Subject: Benchtop pump for dosing and transfer

We supply teaching, quality-control and cell-culture labs. They need a benchtop peristaltic pump with a colour touch screen, so that staff can set a flow or a dose and walk away. Only the replaceable tube may touch the sample. We expect to sell 3,000 a year at a middle price.

Our customers already stock silicone pump tube with a 1.6 mm wall, in bores from 2.4 to 7.9 mm, and the pump must take them all. With the 6.4 mm bore we want at least 850 mL/min of water, and with the smallest bore a steady 0.1 mL/min. It should push against 0.8 bar and must not siphon when stopped. Changing a tube must need no tools, and no more than 60 N from one hand. Some labs will later want a second channel on the same drive.

Bench space is short: at most 175 mm wide, 340 mm deep and 270 mm high, not counting its leads. One person carries it between rooms, so keep it under 6 kg.

It runs on 100 to 240 V through the usual detachable IEC C13 lead, in rooms at 5 to 35 °C, and must pass IEC 61010-1. It is wiped daily with 70% ethanol. Tubes do split, and what spills must stay out of the electrics. It has to read a balance through a 9-pin serial plug, take a foot switch, and log runs over the lab's wireless network.

We have our own sheet-metal, machining and assembly shops. We also have regular suppliers for mouldings, castings, extrusions, rubber, springs, printed parts, circuit boards and finishing.

**Design reasoning**

**What the brief comes down to**

- The tube family shares one 1.6 mm wall, so one fixed squeeze gap can serve every bore.
- I design for 100 N of tube push on the bed and 0.5 N m at the rotor. Pressure is a small part of that torque: 1 bar × 3.2 mL a turn / 2π = 0.05 N m. The rest is allowed for squeezing and drag.
- A split tube is a normal event, so the wet end needs drains and a sealed wall behind it.

**Squeezing the tube**

1. *Rotor 48 mm across, up to 300 rpm.* The 6.4 mm bore has an area of 32.2 mm² and lies at a radius of 21.5 mm, which is 4.3 mL a turn. The rollers displace roughly a quarter of that. I estimate 3.2 mL a turn, or 960 mL/min. A 96 mm rotor at half the speed would flex the tube less often. But it makes the head about 48 mm taller, and with the screen above it the pump grows from 252 to 300 mm, over the limit.

2. *Three rollers.* The bed must span more than the angle between rollers, so that one always shuts the tube. Two rollers need over 180°, and a bed that lifts straight up hardly opens at its vertical sides. A fourth would take up about 0.4 mL more of each turn and leave some 850 mL/min, with no margin. Three need 120°; the bed spans 124°.

3. *A fixed gap.* The bed radius is 26.26 mm against the rollers' 24, a gap of 2.26 mm. I allow 0.3 mm for play and bending under load, which gives 2.56 mm, 0.8 of two walls. A user's adjusting screw would put the calibration in the user's hands.

4. *Rollers on sealed bearings.* Each 12 mm stainless roller has two 684 bearings with a spacer between them. The axles are 4 mm dowel pins pressed into two discs.

**Opening the head with one hand**

5. *The whole bed lifts.* A bed hinged 40 mm to one side of the rotor would lift its near end, 17 mm from the hinge, less than half as far as its middle. Instead a lever turns a 24 mm cam set 7 mm off centre, and the pressure block rises 13.8 mm. That leaves 16 mm over the rotor's crown and about 10 mm at the bed's shoulders.

6. *The lever holds itself.* Shut, the cam stands 12° past dead centre, so the tube's push keeps the lever on its stop. The worst hand load at 100 N is 100 N × 7 mm = 0.7 N m, or 13 N at the knob 55 mm out. Friction at 0.15 adds about 5 N.

7. *Bronze over the cam.* A 26 × 5 × 2 mm phosphor bronze strip spreads the cam's push along the moulded crown.

8. *Sprung jaws hold the tube.* Rollers drag the tube along. At each side a V notch and an acetal jaw grip it, at about 6.7 N on the 6.4 mm bore. A finger slider lifts the jaw.

**Keeping liquid away from mains**

9. *Drive.* The smallest tube gives about 0.53 mL a turn, so 0.1 mL/min means 0.19 rpm. A brushed gearmotor would need an encoder and a closed loop to run steadily that slowly. A NEMA 23 stepper counts its own dose: one 1.8° step is 0.016 mL with the 6.4 mm bore. It holds 1.9 N m at its rated 2 A; at speed it gives less.

10. *Seal at the wall.* The stepper sits on an aluminium mount that also holds a 15 × 26 × 7 shaft seal. A foam gasket behind the mounting plate rings every hole in the front wall. But the plate's bore is 0.15 mm wider than the mount's nose, and liquid that creeps in there or past the four plate screws lands inside the gasket. An O-ring round the nose and seals under the screw heads must be added; they aren't in the model yet. Two 8 × 3 mm drains in the bottom wall of both the head's back and its front let spills out. The two thumbscrew inserts sit in bosses moulded shut at the back; through open ones, liquid would run into the case while the head is off.

11. *Removable head.* A tang on the rotor shaft drops into the coupling's TPU-lined slot, and two thumbscrews hold the head. The front of the shaft has a plain slot of the same size, and two pegs stand on the head's face, for a second head. That head adds 48 mm and comes with thumbscrews 48 mm longer. With both heads and the 221 mm case the pump is 338.5 mm deep; a case 10 mm deeper would make it 348.5 mm, against 340.

**The case**

12. *Folded steel.* A moulded shell needs tools the size of the case, which is a lot to spread over 3,000 a year. A 1.5 mm chassis forms floor, front, sloped screen panel and back. A 2 mm cover forms top and sides and carries the handle.

13. *Screen.* The 4.3 inch display leans back 27°. Its glass is flush with the panel, and one PET overlay is bonded to both, which closes the gap round it.

14. *Wireless.* Steel would block the aerial, so the back has a 22 × 52 mm opening under a polycarbonate window.

15. *Cooling.* A 60 mm fan moves 38 m³/h when unobstructed. The full 75 W would warm that air by about 6 K. Floor slots let air in under the motor. The feet are 20 mm tall to keep these slots dry: ten litres spilt on a 1.5 × 0.75 m bench with a raised edge stand 9 mm deep, and would come in over 8 mm feet. In a tray the pool gets deeper and can reach the slots. They must move up the case, and the 0.3 mm gaps between floor and cover must be sealed, unless the buyer can rule out trays, which I still have to ask.

**How each family is made**

- Chassis, cover: laser, press brake, powder coat. One thickness each. The chassis also gets clinched nuts, and reliefs at its flange ends.
- Head mouldings: injection-moulded polysulfone, chosen for low creep while the lever stays shut. Walls are mostly 2.5 to 3 mm, with 0.6° draft. The mounting plate is PC-ABS.
- Jaws, sliders: moulded acetal. Coupling liner: moulded TPU.
- Shafts, coupling, cam, lever, thumbscrews: turned from 303 stainless. Rollers: turned from 304.
- Rotor discs: stamped 304.
- Motor mount: sawn from an extruded section, turned, drilled and tapped.
- Handle: bent aluminium flat bar.
- Overlay, label, gasket, aerial window: die-cut.
- Wear strip: sawn from flat bar. Retainer springs: coiled from 304 wire. Control board: FR4, from the circuit-board supplier.
- Bought: stepper, 24 V 75 W supply, C14 inlet with switch and fuse, fan, display, bearings, seal, feet, tube.

**Order of assembly**

1. Press the clinch hardware into the chassis; fit window, feet, display and overlay.
2. Fix the coupling to the motor, then add the mount with its seal. The set screw cannot be reached afterwards.
3. Screw the drive to the front wall, then the mounting plate with its gasket.
4. Fit supply, inlet, fan and board, and wire them. Tighten the supply's terminals before the inlet goes in above them.
5. Connect the cover's earth lead and close the case.
6. Build the rotor, and put jaws and springs into the pressure block.
7. Glue the bronze strip into the head back, then set rotor and block on it. Pass the camshaft in from the front and press the cam on from behind.
8. Add the block's face, the head front and the lever. Push the head on and tighten the thumbscrews.

**Check against the brief**

- Only the tube touches the sample: met, as the rollers press it from outside.
- Flow or dose set by touch: display and stepper are there; to be tested.
- 850 mL/min: 960 estimated; to be tested.
- 0.1 mL/min: 0.19 rpm. A roller then leaves the bed every 105 s, and the flow dips each time. How the stepper's speed can even this out has to be worked out; steadiness to be tested.
- 0.8 bar: to be tested, as is motor torque at 300 rpm.
- No siphoning: 124° of bed against 120°; tightness to be tested.
- Tube range: the gap suits every bore. The 11.1 mm outside of the largest tube must give by about 1 mm at the bed's shoulders if a roller stands there. Grip to be tested. Thicker walls would need another head.
- No tools: met, lever and sliders are worked by hand. 60 N: about 18 N at 100 N of push; hard tubes may need an estimated 50 N, to be tested.
- Size: met, about 156 × 291 × 252 mm against 175 × 340 × 270.
- Mass: met, 5.1 kg against 6.
- Mains range and C13 lead: met by the 100 to 240 V supply and the C14 inlet.
- 5 to 35 °C: to be tested.
- IEC 61010-1: missed. With the lever open, fingers reach the rollers while the motor can still run. A switch must stop the motor when the lever leaves its stop; how it senses a removable head has to be worked out. The rest is to be tested.
- Ethanol: to be tested, above all on the PC-ABS plate.
- Spills: open until the plate is sealed and the trays are settled, then to be tested. With a fan opening and floor slots the case is IP21 at best, and a pool deeper than the 20 mm feet is not covered.
- Second channel: missed for now. Slot, pegs and depth are there, but its own lever needs a stop switch too, which has to be worked out with the first. The motor's torque with two heads is to be tested.
- Balance, foot switch: two 9-pin ports; to be tested.
- Wireless logging: to be tested.
- Middle price at 3,000 a year: not costed; parts and tools have to be priced for that number before release.

The model that follows doesn't yet have the lever's stop switch. It holds up the release, because it protects the labs' staff from the rollers.

design.py (build123d, millimetres) builds the pieces and their assembly, and ends with product, the parts list, where each made piece names the folder of its shop programs. Its other words: bodies: what moves as one, the first standing still; joins: how the copies of a body hold; joints: a tree, each at 0 in the pose drawn; after: joints that move first; holds_by: the pair that keeps a setting, or hand, or load; loose: taken away before the rest moves; stops: copies that meet at the end of a range; loops: pins that close a linkage; springs: their two ends; order: each copy with the way it comes from, and how far; show: about six seconds of the product at work; along: threaded on before the wire is fixed; tube: a soft hose that may be pinched shut; yearly: how many are made in a year; spec: the ratings, loads, sizes and flows of such a product; harnesses: wires and cables with their ends, holds and runs, cut to length. Part 1 of 2:

FILE: design.py
"""Benchtop peristaltic pump: a lever-opened three-roller head on a steel case with a stepper drive and a touch screen."""
from functools import cache
from math import atan2, cos, degrees, hypot, radians, sin, tan

from build123d import *


# Case
WIDTH, DEPTH, TOP_Z, FLOOR_Z = 152, 221, 221, 20
KNEE_Z, SLOPE_ANGLE, SLOPE_L = 135, 27, 94
HEEL_Y, HEEL_Z = 216, 51  # the undercut at the foot of the back
COVER_T, COVER_R, COVER_PROUD = 2, 18, 1
SHEET_T, BEND_R, COAT_GAP = 1.5, 1.5, 0.3
FLANGE, FLANGE_MITRE, RELIEF = 22, 6, 1.5
COVER_SCREWS = [(11, 60), (38, 179), (210, 179), (210, 60)]  # y, z
HANDLE_Y, HANDLE_PITCH, HANDLE_H, HANDLE_W, HANDLE_T, HANDLE_R, HANDLE_EDGE = 137, 94, 31, 20, 8, 13, 3.5
HANDLE_TAP = 12
FEET = [(x, y) for x in (-61, 61) for y in (19, 195)]
SCREEN_UP, SCREEN_W, SCREEN_H, FILM_T = 50, 98, 54, 0.3
GLASS_W, GLASS_H, DISPLAY_PITCH, DISPLAY_POST = 105.5, 67, (119, 60), 6
AXIS_Z = 71.5
MOTOR_S, MOTOR_L, MOTOR_PITCH, MOTOR_SHAFT, MOTOR_PILOT = 56.4, 76, 47.14, 8, 38.1  # NEMA 23
MOUNT_L, MOUNT_D, MOUNT_BORE, MOUNT_ARM, MOUNT_PITCH, MOUNT_TAP = 30, 46, 22, 10, 30, 10
NOSE_D, NOSE_L, REGISTER_L, SEAL, SEAL_AT = 30, 5.3, 2, (15, 26, 7), 11  # shaft seal: shaft, bore, width
SUPPLY_AT, SUPPLY_SIZE, SUPPLY_HOLES, TERMINAL_PITCH = (4, 162), (99, 97, 30), [(-29, -3), (26, -3)], 9.5
INLET_AT, INLET_CUT, INLET_PITCH = (-44, 100), (27.5, 47.5), 40  # IEC 60320 C14
EARTH_AT, TAB_AT, TAB_L = (-58, 120), (75, 36), 10  # earth stud on the floor, earth tab in the cover (y, z)
FAN_AT, FAN_S, FAN_T, FAN_PITCH, FAN_BORE = (26, 94), 60, 25, 50, 57
VENT_W, VENT_PITCH, VENT_Y = 4, 7, 70
BOARD_Z, BOARD_SIZE, BOARD_PITCH, BOARD_T, BOARD_POST = 174, (116, 76), (53, 66), 1.6, 8
PORTS, PORT_CUT, PORT_PITCH, JACK_D = [(-25, 27), (25, 27)], (19.6, 10.6), 25, 2.84  # D-sub 9 with 4-40 UNC screws, on the board
AERIAL_AT, AERIAL_CUT, WINDOW_LAP, WINDOW_T = (55, 0), (22, 52), 3, 1  # the radio looks out through a plastic window
NUT_T, WASHER_T = 3.2, 0.5
CLINCH_HOLE, POST_HOLE, M3_HOLE, M4_HOLE, M5_HOLE = 5.4, 4.2, 3.4, 4.5, 5.5

# Head: x across, y up and z forward from the point where the rotor's axis leaves the case
HEAD_W, HEAD_TOP, HEAD_BOTTOM, ARCH_R, TOP_R, BOTTOM_R = 92, 69, -36, 80, 22, 24
PLATE_T, PLATE_PROUD, BACK_Z, NOSE_Z, FACE_Z, NOSE_ANGLE = 4, 0.6, 12.5, 42, 52, 35
WALL, WEB, RIB, DRAFT, PLAY, SLIP, CLOSE = 3, 2.5, 1.8, 0.6, 0.2, 0.15, 0.05
HOLLOW, HOLLOW_TOP, GASKET_TOP, GASKET_W, GASKET_T, SCREW_POCKET = 1.4, 58, 35, 4, 2, (8.6, 2.4)  # the back of the mounting plate
DRAINS, DRAIN_W, DRAIN_H, SPIGOT_D, SPIGOT_L = (-12, 12), 8, 3, 7, 2
RAIL_T, RAIL_H, RAIL_Y, SPINE_X = 3, 3, (2, 30), (15, 36)
GABLE_Y, GABLE_ANGLE, GABLE_R, SEAM, SKIRT_Y = 22.3, 27, 14, 0.3, -1
LABEL_INSET, LABEL_Y, LABEL_R = 12, 26.5, 3
EYE_D, PEG_D, PEG_H, PEGS = 15, 4.5, 3, [(-19, -1.5), (19, -1.5)]
THUMBSCREWS, THUMB_D, THUMB_H, THUMB_SLOT = [(-32, -13), (32, -13)], 11, 11, (1.5, 2.5)
THUMB_L, THUMB_THREAD, THUMB_BOSS, INSERT_L, INSERT_HOLE, INSERT_BOSS = 57, 10, 8.6, 6, 4.7, 10
TIES, POSTS, POST_D, PILOT_D, TIE_HOLE = [(-20, -22), (20, -22)], [(-25, 23), (25, 23)], 6.6, 2.05, 3.3
NOTCH_Y, NOTCH_Z, VEE_Y, PAD_Y, PAD_R, PAD_DEEP = -5, 40.5, -13, -19, 9, 0.5

# Rotor and tube. The head takes tubes with a 1.6 wall: at 300 rpm tube 17 gives about 960 mL/min, tube 18 (7.9 bore) 1380 and tube 19 (2.4 bore) 160
TUBE_BORE, TUBE_WALL, TUBE_Z, TUBE_END = 6.4, 1.6, 25, 58  # the replaceable tube
GIVE = 0.3  # the tube's push opens the bed this far, by play and bending
TUBE_BEND, EXIT_ANGLE, BED_ANGLE = 24, 22, 62  # the bed spans more than the rollers' 120 degrees
ROLLERS, ROLLER_D, ROLLER_L, ROLLER_BORE, ROTOR_R, DISC_R, DISC_T, SHIM_T = 3, 12, 19, 7.6, 24, 23, 2, 0.5
MAIN_BEARING, ROLLER_BEARING = (10, 19, 5), (4, 9, 4)  # 6800 and 684: bore, outside, width
SHAFT_END, SLOT_W, SLOT_DEEP, ROTOR_ANGLE = 50.5, 3, 7, -50
SEAT_D, RELIEF_D, COLLAR_D, TANG_T, TANG_Z, END_PLAY = 12, 11.8, 14, 2.6, (-3, 4.5), 0.3
AXLE_D, AXLE_L, AXLE_HOLE, SHIM_D, ROLLER_FLOAT = 4, 26, 3.96, 5.5, 0.2  # the axles are h8, so the bearings slide on
TIGHT, SNUG = 0.04, 0.01  # interference of pressed joints, and of bearing rings on steel
COUPLING_D, COUPLING_L, COUPLING_BORE, HUB_L, SET_SCREW_AT, LINER_T, LINER_L = 18, 30, 17, 12.5, 8, 1.2, 13.5

# Lever and cam
LEVER_Y, LEVER_Z, LEVER_D, LEVER_TILT, LEVER_SLOT, SLOT_FLOOR = 45, 35, 7, 2, 7.6, 34.5
KNOB_AT, LEVER_L, KNOB_D, TIP_D = 47.5, 61, 9.4, 7.6
CAMSHAFT_D, CAMSHAFT_END, SOCKET_AT, THREAD_END, ROD_D, STOP_X = 14, 42, 2, -6, 6.97, 30
CAM_D, CAM_T, CAM_BORE, THROW, OVER_CENTRE, SWING = 24, 5, 7, 7, 12, 186.5
NECK_D, NECK_L, STRIP_L, STRIP_T, FRAME_R = 9.5, 1, 26, 2, 8

# Tube retainers
SLIDER_W, SLIDER_L, SLIDER_T, SLIDER_Y, SLIDER_TRAVEL, RECESS_X, LUG_W, LUG_H = 11, 21, 1.8, 12, 9.5, 44.8, 6, 3.5
JAW_LIFT = 3  # the tube holds jaw and slider this far off their stop
STEM_W, STEM_L, STEM_Y, PIN_D, PIN_GRIP, PINS = 4, 9, 7, 2, 2, [(0, 4.5), (0, 9.5)]
JAW_X, JAW_W, JAW_T, JAW_CROWN, JAW_R, FOOT_W, CHANNEL_X = 42.6, 17, 2.5, -7, 12, 8, 33.4
SPRING_D, SPRING_WIRE, SPRING_COILS, SPRING_FREE, SHELF_Y = 6, 0.7, 18, 32.5, 4.5

HALF = WIDTH / 2 - COVER_T - COAT_GAP
SLOPE_WAY = Vector(0, sin(radians(SLOPE_ANGLE)), cos(radians(SLOPE_ANGLE)))
KNEE = Vector(0, 0, KNEE_Z)
BROW = KNEE + SLOPE_WAY * SLOPE_L
TUBE_D = TUBE_BORE + 2 * TUBE_WALL
BED_R = ROTOR_R + 0.8 * 2 * TUBE_WALL - GIVE  # under load the rollers close the tube to 0.8 of two walls
ORBIT_R = ROTOR_R - ROLLER_D / 2
# Each bearing is tight only on the ring that turns against the load: journals k5, seats in the head H7, seats in the rollers N7
JOURNAL_D, MAIN_SEAT, ROLLER_SEAT = MAIN_BEARING[0] + SNUG / 2, MAIN_BEARING[1] + SNUG, ROLLER_BEARING[1] - SNUG
DISC_Z = (TUBE_Z - ROLLER_L / 2 - SHIM_T - DISC_T, TUBE_Z + ROLLER_L / 2 + SHIM_T + ROLLER_FLOAT)
BEARING_Z = (BACK_Z - MAIN_BEARING[2], FACE_Z - WEB - END_PLAY - MAIN_BEARING[2])
BLOCK_Z, WEB_Z, SPLIT_Z = BACK_Z + PLAY / 2, LEVER_Z - LEVER_SLOT / 2, LEVER_Z + LEVER_SLOT / 2
KEEPER_Z, CAM_Z = BACK_Z - WALL - PLAY / 2, BACK_Z - WALL - PLAY - CAM_T
CAM_X, CAM_Y = THROW * sin(radians(OVER_CENTRE)), THROW * cos(radians(OVER_CENTRE))
LIFT = 2 * THROW
STRIP_Y = LEVER_Y + CAM_Y + CAM_D / 2 + CLOSE
SPRING_X, SPRING_L = JAW_X - JAW_T - PLAY - SPRING_D / 2, SLOT_FLOOR - WALL - SHELF_Y - JAW_LIFT
MOTOR_Y, COUPLING_Z = SHEET_T + MOUNT_L, PLATE_T - 0.5 - COUPLING_L
MOTOR_HOLES = [(x * MOTOR_PITCH / 2, y * MOTOR_PITCH / 2) for x in (-1, 1) for y in (-1, 1)]
MOUNT_HOLES = [(x * MOUNT_PITCH / 2, y * MOUNT_PITCH / 2) for x in (-1, 1) for y in (-1, 1)]

# The outer faces of the chassis, z inward, and the head's frame
FLOOR = Plane.XY.offset(FLOOR_Z)
FRONT = Plane((0, 0, AXIS_Z), (1, 0, 0), (0, 1, 0))
SLOPE = Plane(KNEE + SLOPE_WAY * SCREEN_UP, (1, 0, 0), SLOPE_WAY.cross(Vector(1, 0, 0)))
REAR = Plane.XZ.offset(-DEPTH)
HEAD = Pos(0, 0, AXIS_Z) * Plane.XZ.location
UP = (Align.CENTER, Align.CENTER, Align.MIN)
DOWN = (Align.CENTER, Align.CENTER, Align.MAX)


def drafted(sketch, root, tip, angle=DRAFT, mode=Mode.ADD):
    """Extrudes a sketch from z = root to z = tip, narrowing toward the tip."""
    for face in sketch.faces():
        solid = Solid.extrude_taper(face, (0, 0, abs(tip - root)), angle)
        add((solid if solid.center().Z * (tip - root) > 0 else solid.mirror(Plane.XY)).moved(Pos(0, 0, root)), mode=mode)


def bosses(places, d, root, tip, mode=Mode.ADD):
    """Drafted round bosses, or cored holes, d across at the tip."""
    radii = (d / 2 + abs(tip - root) * tan(radians(DRAFT)), d / 2)
    with Locations(*[(x, y, min(root, tip)) for x, y in places]):
        Cone(*(radii if tip > root else radii[::-1]), abs(tip - root), align=UP, mode=mode)


def rounds(places, d, z0, z1, mode=Mode.SUBTRACT):
    """Plain holes, or pins, from z0 to z1."""
    with Locations(*[(x, y, z0) for x, y in places]):
        Cylinder(d / 2, z1 - z0, align=UP, mode=mode)


def turned(*outline):
    """Revolves an outline of (radius, z) about the z axis."""
    with BuildSketch(Plane.XZ) as section:
        Polygon(*outline, align=None)
    revolve(section.sketch, Axis.Z)


def ring(bore, outside, length):
    with BuildPart() as part:
        Cylinder(outside / 2, length, align=UP)
        Cylinder(bore / 2, length, align=UP, mode=Mode.SUBTRACT)
    return part.part


# ---------------------------------------------------------------- case

def chassis_flanges(start, end, ends, reliefs):
    """The room for, and the pair of, flanges on the face that runs from start to end; ends: how far they stay from each."""
    way, length, outer = (end - start).normalized(), (end - start).length, BEND_R + SHEET_T
    face = Plane(start, (1, 0, 0), Vector(1, 0, 0).cross(way))
    first, last = ends[0], length - ends[1]
    with BuildPart() as flange:
        with BuildSketch(Plane.XZ.offset(-first)) as section:
            with Locations((HALF - outer, outer)):
                Circle(outer)
                Circle(BEND_R, mode=Mode.SUBTRACT)
                Rectangle(outer, outer, align=(Align.MIN, Align.MAX), mode=Mode.INTERSECT)
        extrude(amount=first - last)
        with BuildSketch(Plane.YZ.offset(HALF)):
            Polygon((first, outer), (last, outer), (last - FLANGE_MITRE * (ends[1] == RELIEF), FLANGE), (first + FLANGE_MITRE * (ends[0] == RELIEF), FLANGE), align=None)
        extrude(amount=-SHEET_T)
        mirror(about=Plane.YZ)
    with BuildPart() as room:
        with Locations((HALF - outer, first, -1)):
            Box(outer, last - first, outer + 1, align=Align.MIN)
        for y0, y1 in ((first - reliefs[0], first), (last, last + reliefs[1])):
            with Locations((HALF - outer - RELIEF / 2, y0, -1)):
                Box(outer + RELIEF, y1 - y0, outer + 2, align=Align.MIN)
        mirror(about=Plane.YZ)
    return face.location * room.part, face.location * flange.part


def make_chassis():
    corners = [BROW, KNEE, Vector(0, 0, FLOOR_Z), Vector(0, HEEL_Y, FLOOR_Z), Vector(0, DEPTH, HEEL_Z), Vector(0, DEPTH, BROW.Z)]
    with BuildPart() as chassis:
        with BuildSketch(Plane.YZ):
            with BuildLine():
                FilletPolyline(*[(p.Y, p.Z) for p in corners], radius=BEND_R + SHEET_T)
                offset(amount=SHEET_T, side=Side.LEFT)
            make_face()
        extrude(amount=HALF, both=True)
        fillet([e for e in chassis.edges() if e.center().Z > BROW.Z - SHEET_T and e.length < 2 * SHEET_T], COVER_R - 0.5)
        for k, ends, reliefs in ((0, (FLANGE, RELIEF), (RELIEF, RELIEF)), (1, (RELIEF, 4), (RELIEF, 4)), (4, (2, FLANGE), (1.2, RELIEF))):
            room, flanges = chassis_flanges(corners[k], corners[k + 1], ends, reliefs)
            add(room, mode=Mode.SUBTRACT)
            add(flanges)
        with BuildSketch(Plane.YZ):
            with Locations(*COVER_SCREWS):
                Circle(CLINCH_HOLE / 2)
        extrude(amount=HALF, both=True, mode=Mode.SUBTRACT)
        with BuildSketch(FLOOR):
            with Locations(*FEET):
                Circle(CLINCH_HOLE / 2)
            with Locations(SUPPLY_AT), Locations(*SUPPLY_HOLES):
                Circle(M3_HOLE / 2)
            with Locations(EARTH_AT):
                Circle(2)
            with Locations((0, VENT_Y)), GridLocations(VENT_PITCH, 0, 11, 1):  # air comes in under the motor
                SlotOverall(50, VENT_W, rotation=90)
        with BuildSketch(FRONT):
            Circle(NOSE_D / 2 + 0.3)
            with Locations(*MOTOR_HOLES, *MOUNT_HOLES):
                Circle(M4_HOLE / 2)
            with Locations(*[(x, -y) for x, y in THUMBSCREWS]):
                Circle(INSERT_BOSS / 2 + 0.5)
        with BuildSketch(SLOPE):
            RectangleRounded(GLASS_W + 1, GLASS_H + 1, 1)
            with GridLocations(*DISPLAY_PITCH, 2, 2):
                Circle(POST_HOLE / 2)
        with BuildSketch(REAR):
            with Locations(INLET_AT):
                RectangleRounded(*INLET_CUT, 1)
                with GridLocations(INLET_PITCH, 0, 2, 1):
                    Circle(POST_HOLE / 2)
            with Locations(FAN_AT):
                with GridLocations(FAN_PITCH, FAN_PITCH, 2, 2):
                    Circle(M5_HOLE / 2)
            for x in [(k - 3) * VENT_PITCH for k in range(7)]:
                with Locations((FAN_AT[0] + x, FAN_AT[1])):
                    SlotOverall(round((FAN_BORE ** 2 - 4 * x ** 2) ** 0.5) - 2, VENT_W, rotation=90)
            with Locations((0, BOARD_Z)):
                with GridLocations(*BOARD_PITCH, 3, 2):
                    Circle(POST_HOLE / 2)
                with Locations(*PORTS):
                    RectangleRounded(*PORT_CUT, 2)
                    with GridLocations(PORT_PITCH, 0, 2, 1):
                        Circle(1.6)
                with Locations(AERIAL_AT):
                    RectangleRounded(*AERIAL_CUT, 2)
        extrude(amount=SHEET_T, mode=Mode.SUBTRACT)
    return chassis.part


def make_cover():
    brow = (TOP_Z - KNEE_Z) * tan(radians(SLOPE_ANGLE))
    with BuildPart() as envelope:
        with BuildSketch(Plane.XZ):
            with Locations((0, FLOOR_Z)):
                shape = Rectangle(WIDTH, TOP_Z - FLOOR_Z, align=(Align.CENTER, Align.MIN))
            fillet(shape.vertices().group_by(Axis.Y)[-1], COVER_R)
        extrude(amount=2 * DEPTH, both=True)
        with BuildSketch(Plane.YZ):
            Polygon((-COVER_PROUD, FLOOR_Z), (HEEL_Y + COVER_PROUD, FLOOR_Z), (DEPTH + COVER_PROUD, HEEL_Z), (DEPTH + COVER_PROUD, TOP_Z),
                    (brow - COVER_PROUD, TOP_Z), (-COVER_PROUD, KNEE_Z), align=None)
        extrude(amount=WIDTH, both=True, mode=Mode.INTERSECT)
    skin = [f for f in envelope.faces() if abs(f.normal_at().Y) < 0.01 and f.center().Z > KNEE_Z / 2]
    with BuildPart() as cover:
        thicken(skin, -COVER_T)
        with BuildSketch(Plane.YZ):
            with Locations(*COVER_SCREWS):
                Circle(M4_HOLE / 2)
        extrude(amount=WIDTH, both=True, mode=Mode.SUBTRACT)
        with Locations((0, HANDLE_Y, TOP_Z)), GridLocations(0, HANDLE_PITCH, 1, 2):
            Hole(M5_HOLE / 2)
    return cover.part


def make_handle():
    top = HANDLE_H - HANDLE_T / 2
    with BuildPart() as handle:
        with BuildLine(Plane.YZ):
            FilletPolyline((-HANDLE_PITCH / 2, 0), (-HANDLE_PITCH / 2, top), (HANDLE_PITCH / 2, top), (HANDLE_PITCH / 2, 0), radius=HANDLE_R)
        with BuildSketch():
            with Locations((0, -HANDLE_PITCH / 2)):
                RectangleRounded(HANDLE_W, HANDLE_T, HANDLE_EDGE)
        sweep()
        rounds([(0, -HANDLE_PITCH / 2), (0, HANDLE_PITCH / 2)], 5, 0, HANDLE_TAP)
    return handle.part


def make_overlay():
    with BuildPart() as overlay:
        with BuildSketch():
            with Locations((0, 1 - SCREEN_UP)):
                sheet = Rectangle(2 * HALF - 1, SLOPE_L - 1.5, align=(Align.CENTER, Align.MIN))
            fillet(sheet.vertices().group_by(Axis.Y)[-1], COVER_R - 1)
            RectangleRounded(SCREEN_W, SCREEN_H, 0.5, mode=Mode.SUBTRACT)
        extrude(amount=FILM_T)
    return overlay.part


def make_aerial_window():
    with BuildPart() as window:
        with BuildSketch():
            RectangleRounded(*[side + 2 * WINDOW_LAP for side in AERIAL_CUT], WINDOW_LAP)
        extrude(amount=WINDOW_T)
    return window.part


def mount_section():
    with BuildSketch() as section:
        Circle(MOUNT_D / 2)
        for angle in (-45, 45):
            SlotCenterToCenter(hypot(MOTOR_PITCH, MOTOR_PITCH), MOUNT_ARM, rotation=angle)
        fillet(section.vertices().sort_by_distance((0, 0, 0))[:8], 3)
        Circle(MOUNT_BORE / 2, mode=Mode.SUBTRACT)
    return section.sketch


def make_motor_mount():
    """z = 0 is the inside of the front wall. The motor's pilot sits in its back; its nose centres the mounting plate, and the bore behind the nose holds the shaft seal."""
    with BuildPart() as mount:
        extrude(mount_section(), -MOUNT_L)
        Cylinder(NOSE_D / 2, NOSE_L, align=UP)
        rounds([(0, 0)], SEAL[1], -SEAL_AT, NOSE_L)
        chamfer(mount.edges().group_by(Axis.Z)[-1], 0.5)
        rounds([(0, 0)], MOTOR_PILOT + 2 * SNUG, -MOUNT_L, REGISTER_L - MOUNT_L)
        rounds(MOTOR_HOLES + MOUNT_HOLES, 4, -MOUNT_TAP, 0)
        rounds(MOTOR_HOLES, 4, -MOUNT_L, MOUNT_TAP - MOUNT_L)
    return mount.part


# ---------------------------------------------------------------- head mouldings

def head_outline(inset=0):
    with BuildSketch() as outline:
        with Locations((0, HEAD_BOTTOM + inset)):
            Rectangle(HEAD_W - 2 * inset, 2 * HEAD_TOP, align=(Align.CENTER, Align.MIN))
        with Locations((0, HEAD_TOP - ARCH_R)):
            Circle(ARCH_R - inset, mode=Mode.INTERSECT)
        fillet(outline.vertices().group_by(Axis.Y)[-1], TOP_R - inset)
        fillet(outline.vertices().group_by(Axis.Y)[0], BOTTOM_R - inset)
    return outline.sketch


def label_outline(inset, bottom):
    with BuildSketch() as outline:
        add(head_outline(inset))
        add(patch(-HEAD_W, HEAD_W, bottom, HEAD_TOP), mode=Mode.INTERSECT)
        fillet(outline.vertices().group_by(Axis.Y)[0], LABEL_R)
    return outline.sketch


def hollow_outline(bottom, top, inset=0):
    """A hollow in the back of the mounting plate."""
    with BuildSketch() as outline:
        add(head_outline(WEB - PLATE_PROUD + inset))
        add(patch(-HEAD_W, HEAD_W, bottom, top - inset), mode=Mode.INTERSECT)
        fillet(outline.vertices().group_by(Axis.Y)[-1], 6 - inset)
    return outline.sketch


@cache
def head_body(inset=0):
    """The form that all mouldings of the head share, or the room inside its walls."""
    with BuildPart() as body:
        drafted(head_outline(inset), PLATE_T, NOSE_Z)
        drafted(body.faces().sort_by(Axis.Z)[-1].moved(Pos(0, 0, -NOSE_Z)), NOSE_Z, FACE_Z - min(inset, WEB), NOSE_ANGLE)
        if not inset:
            fillet(body.edges().filter_by_position(Axis.Z, NOSE_Z - 0.1, NOSE_Z + 0.1), 5)
            fillet(body.faces().sort_by(Axis.Z)[-1].edges(), 3)
    return body.part


def gable(shift, side):
    """What lies above (side 1) or below (side -1) the roof-shaped seam of the front, moved up by shift."""
    peak = GABLE_Y + shift / cos(radians(GABLE_ANGLE))
    eaves = peak - HEAD_W * tan(radians(GABLE_ANGLE))
    with BuildSketch() as region:
        Polygon((-HEAD_W, eaves), (0, peak), (HEAD_W, eaves), (HEAD_W, side * HEAD_W), (-HEAD_W, side * HEAD_W), align=None)
        fillet(region.vertices().sort_by_distance((0, peak, 0))[0], GABLE_R + shift)
    return region.sketch


def tube_line(radius, reach):
    """The tube's way over the rotor and out to x = +-reach, at this radius from the rotor's axis."""
    bend = TUBE_BEND + BED_R - TUBE_D / 2 - radius
    with BuildLine() as line:
        bed = CenterArc((0, 0), radius, 90 + BED_ANGLE, -2 * BED_ANGLE)
        flare = JernArc(bed @ 1, bed % 1, bend, BED_ANGLE - EXIT_ANGLE)
        straight = PolarLine(flare @ 1, (reach - (flare @ 1).X) / cos(radians(EXIT_ANGLE)), -EXIT_ANGLE)
        mirror([flare, straight], Plane.YZ)
    return line.wire()


def above_bed(radius):
    with BuildSketch() as region:
        with BuildLine():
            line = tube_line(radius, HEAD_W)
            add(line)
            left, right = line.vertices().sort_by(Axis.X)[0], line.vertices().sort_by(Axis.X)[-1]
            Polyline((left.X, left.Y), (-HEAD_W, HEAD_W), (HEAD_W, HEAD_W), (right.X, right.Y))
        make_face()
    return region.sketch


def patch(x0, x1, y0, y1):
    with BuildSketch() as area:
        with Locations((x0, y0)):
            Rectangle(x1 - x0, y1 - y0, align=Align.MIN)
    return area.sketch


def obround(x, y, length, width, angle=90):
    with BuildSketch() as area:
        with Locations((x, y)):
            SlotOverall(length, width, rotation=angle)
    return area.sketch


def side_plane(side, x):
    """On the head's right (1) or left (-1) side, through the tube's plane: y up, z outward."""
    return Plane((side * x, 0, TUBE_Z), (0, 0, -side), (side, 0, 0))


def make_mounting_plate():
    with BuildPart() as plate:
        drafted(head_outline(-PLATE_PROUD), 0, PLATE_T)
        fillet(plate.faces().sort_by(Axis.Z)[-1].edges(), 0.8)
        for bottom, top in ((HEAD_BOTTOM, GASKET_TOP), (GASKET_TOP + WEB, HOLLOW_TOP)):  # both end below the knee of the case, so the wall shuts them
            extrude(hollow_outline(bottom, top), HOLLOW, mode=Mode.SUBTRACT)
        rounds(MOTOR_HOLES, 11, 0, PLATE_T, Mode.ADD)
        rounds(MOUNT_HOLES, SCREW_POCKET[0], 0, SCREW_POCKET[1])
        blind = FACE_Z - THUMB_L - 1
        bosses(THUMBSCREWS, INSERT_BOSS, HOLLOW, blind - 2)  # shut behind, so that nothing runs into the case while the head is off
        bosses(THUMBSCREWS, M4_HOLE - 0.2, PLATE_T, blind, Mode.SUBTRACT)
        bosses(THUMBSCREWS, INSERT_HOLE, PLATE_T, PLATE_T - INSERT_L, Mode.SUBTRACT)
        rounds([(0, 0)], NOSE_D + SLIP, 0, PLATE_T)
        with Locations(*[(x, y, PLATE_T) for x, y in MOTOR_HOLES]):
            CounterSinkHole(M4_HOLE / 2, 4.5, counter_sink_angle=90)
        rounds(PEGS, PEG_D, PLATE_T, PLATE_T + PEG_H, Mode.ADD)
        fillet(plate.edges().group_by(Axis.Z)[-1], 1.5)
    return plate.part


def make_plate_gasket():
    """It rings every hole in the front wall."""
    with BuildPart() as gasket:
        with BuildSketch():
            add(hollow_outline(HEAD_BOTTOM, GASKET_TOP, PLAY))
            add(hollow_outline(HEAD_BOTTOM, GASKET_TOP, PLAY + GASKET_W), mode=Mode.SUBTRACT)
        extrude(amount=GASKET_T)
    return gasket.part


def drains(z):
    """Notches in the lowest wall, from z forward, let out what a split tube spills."""
    with BuildPart() as room:
        with Locations(*[(x, HEAD_BOTTOM + WALL / 2, z) for x in DRAINS]):
            Box(DRAIN_W, 2 * WALL, DRAIN_H, align=UP)
    return room.part


def make_head_back():
    inner, track, half = BACK_Z - WALL, STRIP_Y - CAM_D - PLAY, (CAM_D + LIFT + 1) / 2
    with BuildPart() as back:
        add(head_body())
        split(bisect_by=Plane.XY.offset(BACK_Z), keep=Keep.BOTTOM)
        drafted(head_outline(WALL), PLATE_T, inner, mode=Mode.SUBTRACT)
        add(drains(PLATE_T), mode=Mode.SUBTRACT)
        with BuildSketch(mode=Mode.PRIVATE) as frame:  # the greased cam runs in this frame, under the wear strip
            add(patch(-half - WEB, half + WEB, track - WEB, HEAD_TOP))
            fillet(frame.vertices().group_by(Axis.Y)[0], FRAME_R + WEB)
            for x, top in zip(SPINE_X, (LEVER_Y, HEAD_TOP)):  # ribs tie it to the rotor's bearing and the thumbscrews
                add(patch(x - RIB / 2, x + RIB / 2, THUMBSCREWS[0][1], top))
            mirror(about=Plane.YZ)
            add(head_outline(1), mode=Mode.INTERSECT)
        drafted(frame.sketch, inner, PLATE_T)
        with BuildSketch(mode=Mode.PRIVATE) as window:
            add(patch(-half, half, track, STRIP_Y))
            fillet(window.vertices().group_by(Axis.Y)[0], FRAME_R)
            fillet(window.vertices().group_by(Axis.Y)[-1], FRAME_R / 2)
        drafted(window.sketch, PLATE_T, inner, mode=Mode.SUBTRACT)
        drafted(patch(-STRIP_L / 2 - PLAY, STRIP_L / 2 + PLAY, LEVER_Y, STRIP_Y + STRIP_T + CLOSE), PLATE_T, inner, mode=Mode.SUBTRACT)
        bosses([(0, 0)], MAIN_BEARING[1] + 2 * WEB, inner, BEARING_Z[0] - 2)
        bosses(THUMBSCREWS + PEGS, THUMB_BOSS, inner, PLATE_T)
        drafted(patch(-RIB / 2, RIB / 2, MAIN_BEARING[1] / 2 + 1, track - 1), inner, BEARING_Z[0] - 2)
        bosses(TIES, POST_D, BACK_Z, WEB_Z)
        rail = CHANNEL_X - PLAY / 2
        for x in (rail, -rail - RAIL_T):  # the rails stand in the block's channels and take the rollers' side push
            drafted(patch(x, x + RAIL_T, *RAIL_Y), BACK_Z, BACK_Z + RAIL_H)
        with BuildSketch(Plane.XY.offset(inner)):
            add(obround(0, LEVER_Y + CAM_Y, CAMSHAFT_D + LIFT + 2 * PLAY, CAMSHAFT_D + PLAY))
            for x, y in POSTS:
                add(obround(x, y + THROW, POST_D + LIFT + 6 * PLAY, POST_D + 3 * PLAY))
        extrude(amount=WALL, mode=Mode.SUBTRACT)
        rounds([(0, 0)], MAIN_SEAT, BEARING_Z[0], BACK_Z)
        rounds([(0, 0)], EYE_D + 1, 0, BACK_Z)
        bosses(THUMBSCREWS, M4_HOLE, PLATE_T, BACK_Z, Mode.SUBTRACT)
        rounds(THUMBSCREWS, SPIGOT_D + SLIP, BACK_Z - SPIGOT_L - PLAY, BACK_Z)
        bosses(PEGS, PEG_D + CLOSE, PLATE_T, inner, Mode.SUBTRACT)
        bosses(TIES, TIE_HOLE, inner, WEB_Z, Mode.SUBTRACT)
    return back.part


def make_wear_strip():
    """It takes the cam's push and spreads it along the crown of the head's back."""
    with BuildPart() as strip:
        Box(STRIP_L, STRIP_T, CAM_T, align=(Align.CENTER, Align.MIN, Align.MIN))
    return strip.part


def screw_bosses(places, tip):
    bosses(places, POST_D, FACE_Z - 2, tip)
    bosses(places, PILOT_D, tip, FACE_Z - WEB, Mode.SUBTRACT)


def front_room(inset):
    with BuildPart() as room:
        drafted(gable(-inset, -1), NOTCH_Z, FACE_Z)
        drafted(patch(-HEAD_W, HEAD_W, -HEAD_W, HEAD_W), BACK_Z, NOTCH_Z)
        add(head_body(inset), mode=Mode.INTERSECT)
    return room.part


def make_head_front():
    with BuildPart() as front:
        add(front_room(0))
        add(front_room(WALL), mode=Mode.SUBTRACT)
        with Locations((0, NOTCH_Y, NOTCH_Z)):
            Box(2 * HEAD_W, HEAD_W, FACE_Z, align=(Align.CENTER, Align.MIN, Align.MAX), mode=Mode.SUBTRACT)
        for side in (-1, 1):
            with BuildSketch(side_plane(side, HEAD_W / 2)) as vee:  # the V notch takes tubes of 5.6 to 11.1 outside
                half = NOTCH_Y - VEE_Y
                Polygon((0, VEE_Y), (half, NOTCH_Y), (half + 3, NOTCH_Y), (0, NOTCH_Y + 1), (-half - 3, NOTCH_Y), (-half, NOTCH_Y), align=None)
                fillet(vee.vertices().sort_by_distance((0, VEE_Y, 0))[2:4], 3)
            extrude(amount=-2 * WALL, mode=Mode.SUBTRACT)
            with BuildSketch(Plane.YZ.offset(side * HEAD_W / 2)):  # the sunk pad round it
                with Locations((NOTCH_Y, (BACK_Z + NOTCH_Z) / 2 + 0.5)):
                    RectangleRounded(2 * (NOTCH_Y - PAD_Y), NOTCH_Z - BACK_Z - 1, PAD_R)
            extrude(amount=-side * PAD_DEEP, mode=Mode.SUBTRACT)
        bosses([(0, 0)], MAIN_BEARING[1] + 2 * WEB, FACE_Z - WEB, BEARING_Z[1])
        rounds([(0, 0)], MAIN_SEAT, BEARING_Z[1], FACE_Z - WEB)
        rounds([(0, 0)], EYE_D, BEARING_Z[1], FACE_Z)
        bosses(THUMBSCREWS, THUMB_BOSS, FACE_Z - 2, BACK_Z)
        rounds(THUMBSCREWS, SPIGOT_D, BACK_Z - SPIGOT_L, BACK_Z, Mode.ADD)  # these spigots bring the two bearing seats in line
        bosses(THUMBSCREWS, M4_HOLE, FACE_Z, BACK_Z - SPIGOT_L, Mode.SUBTRACT)
        screw_bosses(TIES, WEB_Z)
        add(drains(BACK_Z), mode=Mode.SUBTRACT)
        rounds(PEGS, PEG_D, FACE_Z, FACE_Z + PEG_H, Mode.ADD)
        fillet(front.edges().group_by(Axis.Z)[-1], 1.5)
    return front.part


def channels():
    """The two rooms in the pressure block in which the retainers slide."""
    with BuildPart() as room:
        drafted(patch(CHANNEL_X - 0.2, HEAD_W / 2 - WALL, SKIRT_Y - 2, SLOT_FLOOR - WALL + 0.1), BLOCK_Z, SPLIT_Z - WEB)
        mirror(about=Plane.YZ)
    return room.part


def block_pocket(top, inset=WALL):
    """The block's outline inside its walls, up to y = top, without the retainers' channels."""
    with BuildSketch() as pocket:
        add(above_bed(BED_R + inset))
        add(head_outline(inset + 0.2), mode=Mode.INTERSECT)
        add(patch(-HEAD_W, HEAD_W, SKIRT_Y, top), mode=Mode.INTERSECT)
        for x in (CHANNEL_X - WEB, -HEAD_W - CHANNEL_X + WEB):
            add(patch(x, x + HEAD_W, SKIRT_Y - 1, SLOT_FLOOR), mode=Mode.SUBTRACT)
    return pocket.sketch


def under_bed():
    """The bed's draft opens it toward the back; the tube's push tips the block the other way and levels it."""
    with BuildPart() as room:
        drafted(patch(-HEAD_W / 2 - 5, HEAD_W / 2 + 5, HEAD_BOTTOM, HEAD_TOP) - above_bed(BED_R + (TUBE_Z - BLOCK_Z) * tan(radians(DRAFT))), BLOCK_Z, SPLIT_Z)
    return room.part


def make_pressure_block():
    with BuildPart() as block:
        drafted(patch(-HEAD_W, HEAD_W, SKIRT_Y, HEAD_W), BLOCK_Z, SPLIT_Z)
        add(head_body(), mode=Mode.INTERSECT)
        add(under_bed(), mode=Mode.SUBTRACT)
        drafted(patch(-HEAD_W, HEAD_W, SLOT_FLOOR, HEAD_W), SPLIT_Z, WEB_Z, mode=Mode.SUBTRACT)  # the lever's slot
        drafted(block_pocket(HEAD_TOP), BLOCK_Z, WEB_Z - WEB, mode=Mode.SUBTRACT)
        drafted(block_pocket(SLOT_FLOOR - WALL), SPLIT_Z, WEB_Z, mode=Mode.SUBTRACT)
        add(channels(), mode=Mode.SUBTRACT)
        drafted(patch(STOP_X, STOP_X + WALL, SLOT_FLOOR - 1, LEVER_Y - LEVER_D / 2 + STOP_X * tan(radians(LEVER_TILT))), WEB_Z, SPLIT_Z)  # the shut lever lies on it
        bosses([(0, LEVER_Y)], CAMSHAFT_D + 2 * WALL, WEB_Z - WEB, BLOCK_Z)
        for angle in (-20, 20):  # ribs lead the tube's push from the bed to the camshaft
            drafted(patch(-WEB / 2, WEB / 2, BED_R - LEVER_Y, -CAMSHAFT_D / 2 - 1).moved(Pos(0, LEVER_Y) * Rot(0, 0, angle)), WEB_Z - WEB, BLOCK_Z)
        drafted(patch(-WEB / 2, WEB / 2, LEVER_Y + CAMSHAFT_D / 2 + 1, HEAD_TOP - 1.5), WEB_Z - WEB, BLOCK_Z)
        bosses(POSTS, POST_D, WEB_Z - WEB, KEEPER_Z)
        for x, y in POSTS:  # a rib ties each guide post to the bed
            drafted(patch(BED_R + 1, hypot(x, y), -WEB / 2, WEB / 2).moved(Rot(0, 0, degrees(atan2(y, x)))), WEB_Z - WEB, BLOCK_Z)
        bosses(POSTS, TIE_HOLE, WEB_Z, KEEPER_Z, Mode.SUBTRACT)
        rounds(POSTS, POST_D + SLIP, WEB_Z - 1, WEB_Z)  # these sockets centre the block's face
        rounds([(0, LEVER_Y)], CAMSHAFT_D + PLAY / 2, BLOCK_Z, WEB_Z)
        for side in (-1, 1):
            with BuildSketch(side_plane(side, RECESS_X)):
                add(obround(0, SLIDER_Y + SLIDER_TRAVEL / 2, SLIDER_L + SLIDER_TRAVEL + 4 * PLAY, SLIDER_W + 3 * PLAY))
            extrude(amount=WALL, mode=Mode.SUBTRACT)
            with BuildSketch(side_plane(side, RECESS_X)):
                add(obround(0, STEM_Y + SLIDER_TRAVEL / 2, STEM_L + SLIDER_TRAVEL + 0.1, STEM_W + 2 * PLAY))
            extrude(amount=-WALL, mode=Mode.SUBTRACT)
    return block.part


def face_room(inset):
    with BuildPart() as room:
        drafted(gable(SEAM + inset, 1), SPLIT_Z, FACE_Z)
        add(head_body(inset), mode=Mode.INTERSECT)
    return room.part


def make_block_face():
    with BuildPart() as face:
        add(face_room(0))
        add(face_room(WALL), mode=Mode.SUBTRACT)
        bosses([(0, LEVER_Y)], CAMSHAFT_D + 2 * RIB, FACE_Z - WEB, SPLIT_Z)
        bosses([(0, LEVER_Y)], CAMSHAFT_D + PLAY / 2, SPLIT_Z, FACE_Z - WEB, Mode.SUBTRACT)
        screw_bosses(POSTS, WEB_Z - 1)
        with BuildSketch(Plane.XY.offset(FACE_Z)):
            add(label_outline(LABEL_INSET - PLAY, LABEL_Y - PLAY))
        extrude(amount=-FILM_T - PLAY, mode=Mode.SUBTRACT)
    return face.part


def make_label():
    with BuildPart() as label:
        extrude(label_outline(LABEL_INSET, LABEL_Y), FILM_T)
    return label.part


def make_jaw():
    """z = 0 is the face toward the block's side wall; y as in the head, with the jaw on its stop."""
    cup, reach, tip, top = SPRING_D + 2 * PLAY, JAW_X - CHANNEL_X - PLAY, JAW_CROWN - 2, SLIDER_Y + SLIDER_L / 2 - 1
    with BuildPart() as jaw:
        with BuildSketch() as outline:  # the foot tapers into the V notch, and leaves the tube its way in
            Polygon((-FOOT_W / 2, tip), (FOOT_W / 2, tip), (JAW_W / 2, SKIRT_Y), (JAW_W / 2, top), (-JAW_W / 2, top), (-JAW_W / 2, SKIRT_Y), align=None)
            with Locations((0, JAW_CROWN - JAW_R)):
                Circle(JAW_R, mode=Mode.SUBTRACT)
            fillet(outline.vertices(), 0.6)
        extrude(amount=-JAW_T)
        with BuildSketch(mode=Mode.PRIVATE) as seat:  # the spring stands in this cup
            add(patch(-cup / 2 - RIB, cup / 2 + RIB, SHELF_Y - RIB, SHELF_Y + 16))
            add(patch(-cup / 2, cup / 2, SHELF_Y, SHELF_Y + 17), mode=Mode.SUBTRACT)
        drafted(seat.sketch, -JAW_T, -reach)
        rounds(PINS, PIN_D, -PIN_GRIP, 0)
    return jaw.part


def make_slider():
    """In the jaw's frame."""
    under = RECESS_X + PLAY - JAW_X
    with BuildPart() as slider:
        with BuildSketch(Plane.XY.offset(under)):
            add(obround(0, SLIDER_Y, SLIDER_L, SLIDER_W))
        extrude(amount=SLIDER_T)
        fillet(slider.faces().sort_by(Axis.Z)[-1].edges(), 0.6)
        with BuildSketch(Plane((0, SLIDER_Y, under + SLIDER_T), (0, 1, 0), (1, 0, 0))):  # the finger lug
            Polygon((-8, 0), (7.5, 0), (4, LUG_H), align=None)
        extrude(amount=LUG_W / 2, both=True)
        with BuildSketch(Plane.XY.offset(under)):  # cored under the lug
            add(patch(-1.4, 1.4, SLIDER_Y + 1, SLIDER_Y + 5))
        extrude(amount=SLIDER_T + 0.5, mode=Mode.SUBTRACT)
        extrude(obround(0, STEM_Y, STEM_L, STEM_W), under)
        rounds(PINS, PIN_D, 0, PIN_GRIP + 0.3)
    return slider.part


def make_retainer_spring():
    return ring(SPRING_D - 2 * SPRING_WIRE, SPRING_D, SPRING_L)


# ---------------------------------------------------------------- rotor, lever and coupling

def make_rotor_shaft():
    """Relieved ahead of the front disc, which so meets the axles before its seat grips."""
    journal, seat, collar = JOURNAL_D / 2, (SEAT_D + TIGHT) / 2, COLLAR_D / 2
    with BuildPart() as shaft:
        turned((0, TANG_Z[0]), (journal - 0.5, TANG_Z[0]), (journal, TANG_Z[0] + 0.5), (journal, BACK_Z), (seat, BACK_Z), (seat, DISC_Z[0] + DISC_T),
               (collar, DISC_Z[0] + DISC_T), (collar, DISC_Z[1]), (seat, DISC_Z[1]), (seat, DISC_Z[1] + DISC_T), (RELIEF_D / 2, DISC_Z[1] + DISC_T + 0.5),
               (RELIEF_D / 2, BEARING_Z[1]), (journal, BEARING_Z[1]), (journal, SHAFT_END - 0.5), (journal - 0.5, SHAFT_END), (0, SHAFT_END))
        with Locations((0, 0, SHAFT_END)):  # takes the tang of a second head
            Box(COLLAR_D, SLOT_W, SLOT_DEEP, align=DOWN, mode=Mode.SUBTRACT)
        with Locations((0, 0, TANG_Z[1])), GridLocations(0, TANG_T + journal, 1, 2):
            Box(COLLAR_D, journal, TANG_Z[1] - TANG_Z[0], align=DOWN, mode=Mode.SUBTRACT)
    return shaft.part


def make_rotor_disc():
    with BuildPart() as disc:
        with BuildSketch():
            Circle(DISC_R)
            Circle(SEAT_D / 2, mode=Mode.SUBTRACT)
            with PolarLocations(ORBIT_R, ROLLERS):
                Circle(AXLE_HOLE / 2, mode=Mode.SUBTRACT)
        extrude(amount=DISC_T)
    return disc.part


def make_roller():
    with BuildPart() as roller:
        add(ring(ROLLER_BORE, ROLLER_D, ROLLER_L))
        chamfer(roller.edges().filter_by(GeomType.CIRCLE).group_by(SortBy.RADIUS)[-1], 0.3)
        rounds([(0, 0)], ROLLER_SEAT, 0, ROLLER_BEARING[2])
        rounds([(0, 0)], ROLLER_SEAT, ROLLER_L - ROLLER_BEARING[2], ROLLER_L)
    return roller.part


def make_coupling():
    """z = 0 is the motor's end; the shaft seal runs between hub and slot."""
    hub, neck = COUPLING_D / 2, SEAL[0] / 2
    with BuildPart() as coupling:
        turned((0, 0), (hub - 0.5, 0), (hub, 0.5), (hub, HUB_L), (neck, HUB_L), (neck, COUPLING_L - 1.5), (neck - 0.5, COUPLING_L), (0, COUPLING_L))
        rounds([(0, 0)], MOTOR_SHAFT + 0.02, 0, COUPLING_BORE)
        with Locations((0, 0, COUPLING_L)):
            Box(COUPLING_D, SLOT_W + 2 * LINER_T, SLOT_DEEP + LINER_T, align=DOWN, mode=Mode.SUBTRACT)
        with Locations(Pos(0, 0, SET_SCREW_AT) * Rot(-90, 0, 0)):
            Cylinder(2, COUPLING_D, align=UP, mode=Mode.SUBTRACT)
    return coupling.part


def make_coupling_liner():
    """It cushions the tang in the coupling's slot; z = 0 is the slot's mouth."""
    with BuildPart() as liner:
        Box(LINER_L, SLOT_W + 2 * LINER_T, SLOT_DEEP + LINER_T, align=DOWN)
        Box(LINER_L, SLOT_W, SLOT_DEEP, align=DOWN, mode=Mode.SUBTRACT)
    return liner.part


def make_camshaft():
    r, seat, neck, shoulder = CAMSHAFT_D / 2, (CAM_BORE + TIGHT) / 2, NECK_D / 2, CAM_Z + CAM_T
    with BuildPart() as shaft:
        turned((0, CAM_Z), (seat - 0.4, CAM_Z), (seat, CAM_Z + 0.4), (seat, shoulder), (neck, shoulder), (neck, shoulder + NECK_L), (r, shoulder + NECK_L),
               (r, CAMSHAFT_END - 0.5), (r - 0.5, CAMSHAFT_END), (0, CAMSHAFT_END))
        with Locations(Pos(SOCKET_AT, 0, LEVER_Z) * Rot(0, 90, 0)):  # this socket, not the thread, bears the lever's bending
            Cylinder(LEVER_D / 2, r, align=UP, mode=Mode.SUBTRACT)
        with Locations(Pos(0, 0, LEVER_Z) * Rot(0, 90, 0)):
            Cylinder(3, 2 * CAMSHAFT_D, mode=Mode.SUBTRACT)
    return shaft.part


def make_cam():
    with BuildPart() as cam:
        Cylinder(CAM_D / 2, CAM_T, align=UP)
        chamfer(cam.edges().filter_by(GeomType.CIRCLE), 0.3)
        rounds([(-THROW, 0)], CAM_BORE, 0, CAM_T)
    return cam.part


def make_lever():
    """z = 0 is the camshaft's axis."""
    with BuildPart() as lever:
        turned((0, THREAD_END), (2.3, THREAD_END), (3, THREAD_END + 0.7), (3, SOCKET_AT - 1.5), (2.35, SOCKET_AT - 1.5), (2.35, SOCKET_AT), (ROD_D / 2, SOCKET_AT),
               (ROD_D / 2, KNOB_AT), (KNOB_D / 2, KNOB_AT + (KNOB_D - ROD_D) / 2), (TIP_D / 2, LEVER_L - 0.5), (TIP_D / 2 - 0.5, LEVER_L), (0, LEVER_L))
    return lever.part


def make_thumbscrew():
    with BuildPart() as screw:
        Cylinder(THUMB_D / 2, THUMB_H, align=UP)
        chamfer(screw.edges().filter_by(GeomType.CIRCLE), 0.8)
        Cylinder(2, THUMB_L, align=DOWN)
        chamfer(screw.edges().group_by(Axis.Z)[0], 0.5)
        with Locations((0, 0, THUMB_H)):
            Box(THUMB_D, *THUMB_SLOT, align=DOWN, mode=Mode.SUBTRACT)
    return screw.part


def make_control_board():
    with BuildPart() as board:
        with BuildSketch():
            Rectangle(*BOARD_SIZE)
            with GridLocations(*BOARD_PITCH, 3, 2):
                Circle(1.6, mode=Mode.SUBTRACT)
            with Locations(*PORTS), GridLocations(PORT_PITCH, 0, 2, 1):  # the D-subs' board locks
                Circle(1.6, mode=Mode.SUBTRACT)
        extrude(amount=BOARD_T)
    return board.part


# ---------------------------------------------------------------- bought parts

def make_pump_tube():
    line = tube_line(BED_R - TUBE_D / 2, TUBE_END)
    with BuildPart() as tube:
        with BuildSketch(Plane(line @ 0, z_dir=line % 0)):
            Circle(TUBE_D / 2)
            Circle(TUBE_BORE / 2, mode=Mode.SUBTRACT)
        sweep(path=line)
    return tube.part


def make_screw(d, length, head_d, head_h, socket=0):
    with BuildPart() as screw:
        Cylinder(head_d / 2, head_h, align=UP)
        fillet(screw.edges().group_by(Axis.Z)[-1], 0.8 * head_h)
        Cylinder(d / 2, length, align=DOWN)
        if socket:
            with BuildSketch(Plane.XY.offset(head_h)):
                RegularPolygon(socket / 2, 6, major_radius=False)
            extrude(amount=-0.6 * head_h, mode=Mode.SUBTRACT)
    return screw.part


def make_countersunk_screw(d, length):
    with BuildPart() as screw:
        turned((0, 0), (1.12 * d, 0), (d / 2, -0.62 * d), (d / 2, -length), (0, -length))
    return screw.part


def make_pin(d, length, align=UP):
    with BuildPart() as pin:
        Cylinder(d / 2, length, align=align)
    return pin.part


def make_hexagon(d, flats, length):
    with BuildPart() as nut:
        with BuildSketch():
            RegularPolygon(flats / 2, 6, major_radius=False)
            Circle(d / 2, mode=Mode.SUBTRACT)
        extrude(amount=length)
    return nut.part


def make_clinch_nut(d, shank, outside):
    with BuildPart() as nut:
        turned((d / 2, -0.9), (shank / 2, -0.9), (shank / 2, 0), (outside / 2, 0), (outside / 2, d / 2), (d / 2, d / 2))
    return nut.part


def make_shaft_seal():
    """Its open side, +z, faces the head."""
    shaft, bore, width = SEAL[0] / 2, SEAL[1] / 2, SEAL[2]
    with BuildPart() as seal:
        turned((bore, 0), (bore, width), (bore - 1.5, width), (bore - 1.5, 2), (shaft + 2.3, 2), (shaft + 2.3, width - 0.4), (shaft + 1.6, width - 0.4),
               (shaft, 5), (shaft + 1.4, 2), (shaft + 1.5, 0))
    return seal.part


def make_toothed_washer():
    with BuildPart() as washer:
        add(ring(4.3, 6.2, WASHER_T))
        with PolarLocations(3.4, 8):
            Box(1.2, 1.4, WASHER_T, align=UP)
    return washer.part


def make_earth_tab():
    with BuildPart() as tab:
        Box(0.8, 6.3, TAB_L, align=UP)
        Box(10, 8, 0.8, align=(Align.MAX, Align.CENTER, Align.MIN))
    return tab.part


def make_barbed_pin():
    r, barb = PIN_D / 2, PIN_D / 2 + 0.1
    with BuildPart() as pin:
        turned((0, 0), (r, 0), (r, 0.6), (barb, 0.6), (r, 1.2), (barb, 1.2), (r, 1.8), (r, PIN_GRIP), (0, PIN_GRIP))
        mirror(about=Plane.XY)
    return pin.part


def make_insert():
    with BuildPart() as insert:
        turned((2, 0), (2.5, 0), (2.5, -INSERT_L), (2, -INSERT_L))
    return insert.part


def make_foot():
    with BuildPart() as foot:
        turned((2.15, 0), (10, 0), (8.5, -FLOOR_Z), (4.5, -FLOOR_Z), (4.5, -2.8), (2.15, -2.8))
        fillet(foot.edges().group_by(Axis.Z)[0].sort_by(SortBy.RADIUS)[-1], 1.1)
    return foot.part


def make_motor():
    with BuildPart() as motor:
        Box(MOTOR_S, MOTOR_S, MOTOR_L, align=DOWN)
        chamfer(motor.edges().filter_by(Axis.Z), 4)
        with Locations((0, 0, -5)), GridLocations(MOTOR_PITCH + 1, MOTOR_PITCH + 1, 2, 2):
            Box(10.6, 10.6, MOTOR_L, align=DOWN, mode=Mode.SUBTRACT)
        Cylinder(MOTOR_PILOT / 2, 1.6, align=UP)
        rounds(MOTOR_HOLES, 5.1, -5, 0)
        rounds([(0, 0)], MOTOR_SHAFT + 0.2, -4, 2)
    return motor.part


def make_motor_shaft():
    with BuildPart() as shaft:
        rounds([(0, 0)], MOTOR_SHAFT, -3.8, 21, Mode.ADD)
        with Locations((0, MOTOR_SHAFT - 0.5, 21)):
            Box(MOTOR_SHAFT, MOTOR_SHAFT, 15, align=DOWN, mode=Mode.SUBTRACT)
    return shaft.part


def make_power_supply():
    length, width, height = SUPPLY_SIZE
    with BuildPart() as supply:
        Box(*SUPPLY_SIZE, align=UP)
        with Locations((-length / 2, 0, 1.5)):
            Box(34, width, height, align=UP, mode=Mode.SUBTRACT)
        with Locations((9.5 - length / 2, 2 * TERMINAL_PITCH, 0)):  # +V, -V, earth, N, L
            Box(15, 5 * TERMINAL_PITCH + 1.5, 17, align=UP)
            with GridLocations(0, TERMINAL_PITCH, 1, 6):
                Box(15, 1.5, 25, align=UP)
        with Locations((20, 0, height)), GridLocations(8, 0, 7, 1):
            Box(3, width - 20, 2, mode=Mode.SUBTRACT)
        rounds(SUPPLY_HOLES, 3, 0, 4)
    return supply.part

def make_mains_inlet():
    with BuildPart() as inlet:
        with BuildSketch():
            RectangleRounded(31, 51.5, 2)
            with GridLocations(INLET_PITCH, 0, 2, 1):
                Circle(5)
            make_hull()
        extrude(amount=3)
        with BuildSketch():
            RectangleRounded(INLET_CUT[0] - 0.4, INLET_CUT[1] - 0.4, 2.3)
        extrude(amount=-24)
        with BuildSketch(Plane.XY.offset(3)):
            with Locations((0, -13.5)):
                Polygon((-12.3, -8.3), (12.3, -8.3), (12.3, 3.3), (7.3, 8.3), (-7.3, 8.3), (-12.3, 3.3), align=None)
        extrude(amount=-16.5, mode=Mode.SUBTRACT)
        pins = [(-7, -15.5), (7, -15.5), (0, -11.5)]
        with Locations(*[(x, y, -14) for x, y in pins]):
            Box(2, 4, 15.5, align=UP)
        with Locations(*[(x, y, -24) for x, y in pins + [(x, y) for x in (-4, 4) for y in (10.5, 17.5)]]):
            Box(0.8, 4.8, 8, align=DOWN)
        with Locations((0, 14, 3)):
            Box(19.2, 13, 18, mode=Mode.SUBTRACT)
        with Locations((0, 0.3, 3)):  # fuse drawer
            Box(23, 7, 0.6, align=UP)
        with Locations((0, 0, 3)), GridLocations(INLET_PITCH, 0, 2, 1):
            CounterSinkHole(M3_HOLE / 2, 3.36, counter_sink_angle=90)
    return inlet.part


def make_rocker():
    with BuildPart() as rocker:
        with BuildSketch(Plane.XZ):
            Polygon((-8.8, 3.2), (0, 1.8), (8.8, 3.2), (8.2, -3), (-8.2, -3), align=None)
        extrude(amount=6.3, both=True)
    return rocker.part


def make_fan_frame():
    with BuildPart() as frame:
        with BuildSketch(Plane.XY, Plane.XY.offset(FAN_T - 4)):
            RectangleRounded(FAN_S, FAN_S, 4.2)
            with GridLocations(FAN_PITCH, FAN_PITCH, 2, 2):
                Circle(2.15, mode=Mode.SUBTRACT)
        extrude(amount=4)
        Cylinder(FAN_S / 2 - 0.2, FAN_T, align=UP)
        rounds([(0, 0)], FAN_BORE, 0, FAN_T)
        Cylinder(15.5, 3, align=UP)
        with PolarLocations(22, 3, -90):
            Box(15, 3.8, 3, align=UP)
    return frame.part


def make_fan_rotor():
    with BuildPart() as rotor:
        rounds([(0, 0)], 31, 3.4, FAN_T - 0.5, Mode.ADD)
        with Locations((0, 0, 14)), PolarLocations(20, 7):
            Box(13, 22, 1, rotation=(55, 0, 0))
    return rotor.part


def make_port(pins):
    """A D-sub 9 plug or socket on the board's underside, z = 0."""
    flange = SHEET_T - BOARD_POST
    with BuildPart() as port:
        Box(30.8, 12.5, -flange, align=DOWN)
        rounds([(-PORT_PITCH / 2, 0), (PORT_PITCH / 2, 0)], 3.1, 0, BOARD_T + 1, Mode.ADD)
        rounds([(-PORT_PITCH / 2, 0), (PORT_PITCH / 2, 0)], JACK_D, flange, flange + 5.5)
        with BuildSketch(Plane.XY.offset(flange)) as shell:
            Trapezoid(*((18.7, 9.15) if pins else (17.3, 7.9)), 80, rotation=180)  # the socket's 16.33 x 7.9 enters the plug's 16.92 x 8.36
            fillet(shell.vertices(), 2.5)
            if pins:
                offset(amount=-0.4, mode=Mode.SUBTRACT)
            with Locations(*[(k * 1.385, 1.42 - 2.84 * (k % 2)) for k in range(-4, 5)]):
                Circle(0.5, mode=Mode.ADD if pins else Mode.SUBTRACT)
        extrude(amount=-6)
    return port.part


def make_jack_screw():
    with BuildPart() as screw:
        add(make_hexagon(JACK_D, 4.8, 4.8))
        Cylinder(2.2, 0.5, align=UP)
        Cylinder(JACK_D / 2, 6, align=DOWN)
    return screw.part


def make_tie_mount():
    with BuildPart() as mount:
        Box(19, 19, 1.2, align=UP)
        Box(8, 8, 4, align=UP)
        with Locations((0, 0, 1.2)):
            Box(4, 8, 1.6, align=UP, mode=Mode.SUBTRACT)
    return mount.part


def make_display_board():
    """z = 0 is the outer face of the slope, z inward."""
    with BuildPart() as board:
        with BuildSketch(Plane.XY.offset(DISPLAY_POST)):
            RectangleRounded(DISPLAY_PITCH[0] + 7, GLASS_H + 3, 2)
            with GridLocations(*DISPLAY_PITCH, 2, 2):
                Circle(1.6, mode=Mode.SUBTRACT)
        extrude(amount=BOARD_T)
        with Locations((30, 0, DISPLAY_POST + BOARD_T)):  # its socket
            Box(12.4, 5.8, 7, align=UP)
    return board.part


def make_display_glass():
    """Flush with the slope, so that the overlay is bonded to both and seals the screen all round."""
    with BuildPart() as glass:
        Box(GLASS_W, GLASS_H, DISPLAY_POST, align=UP)
    return glass.part
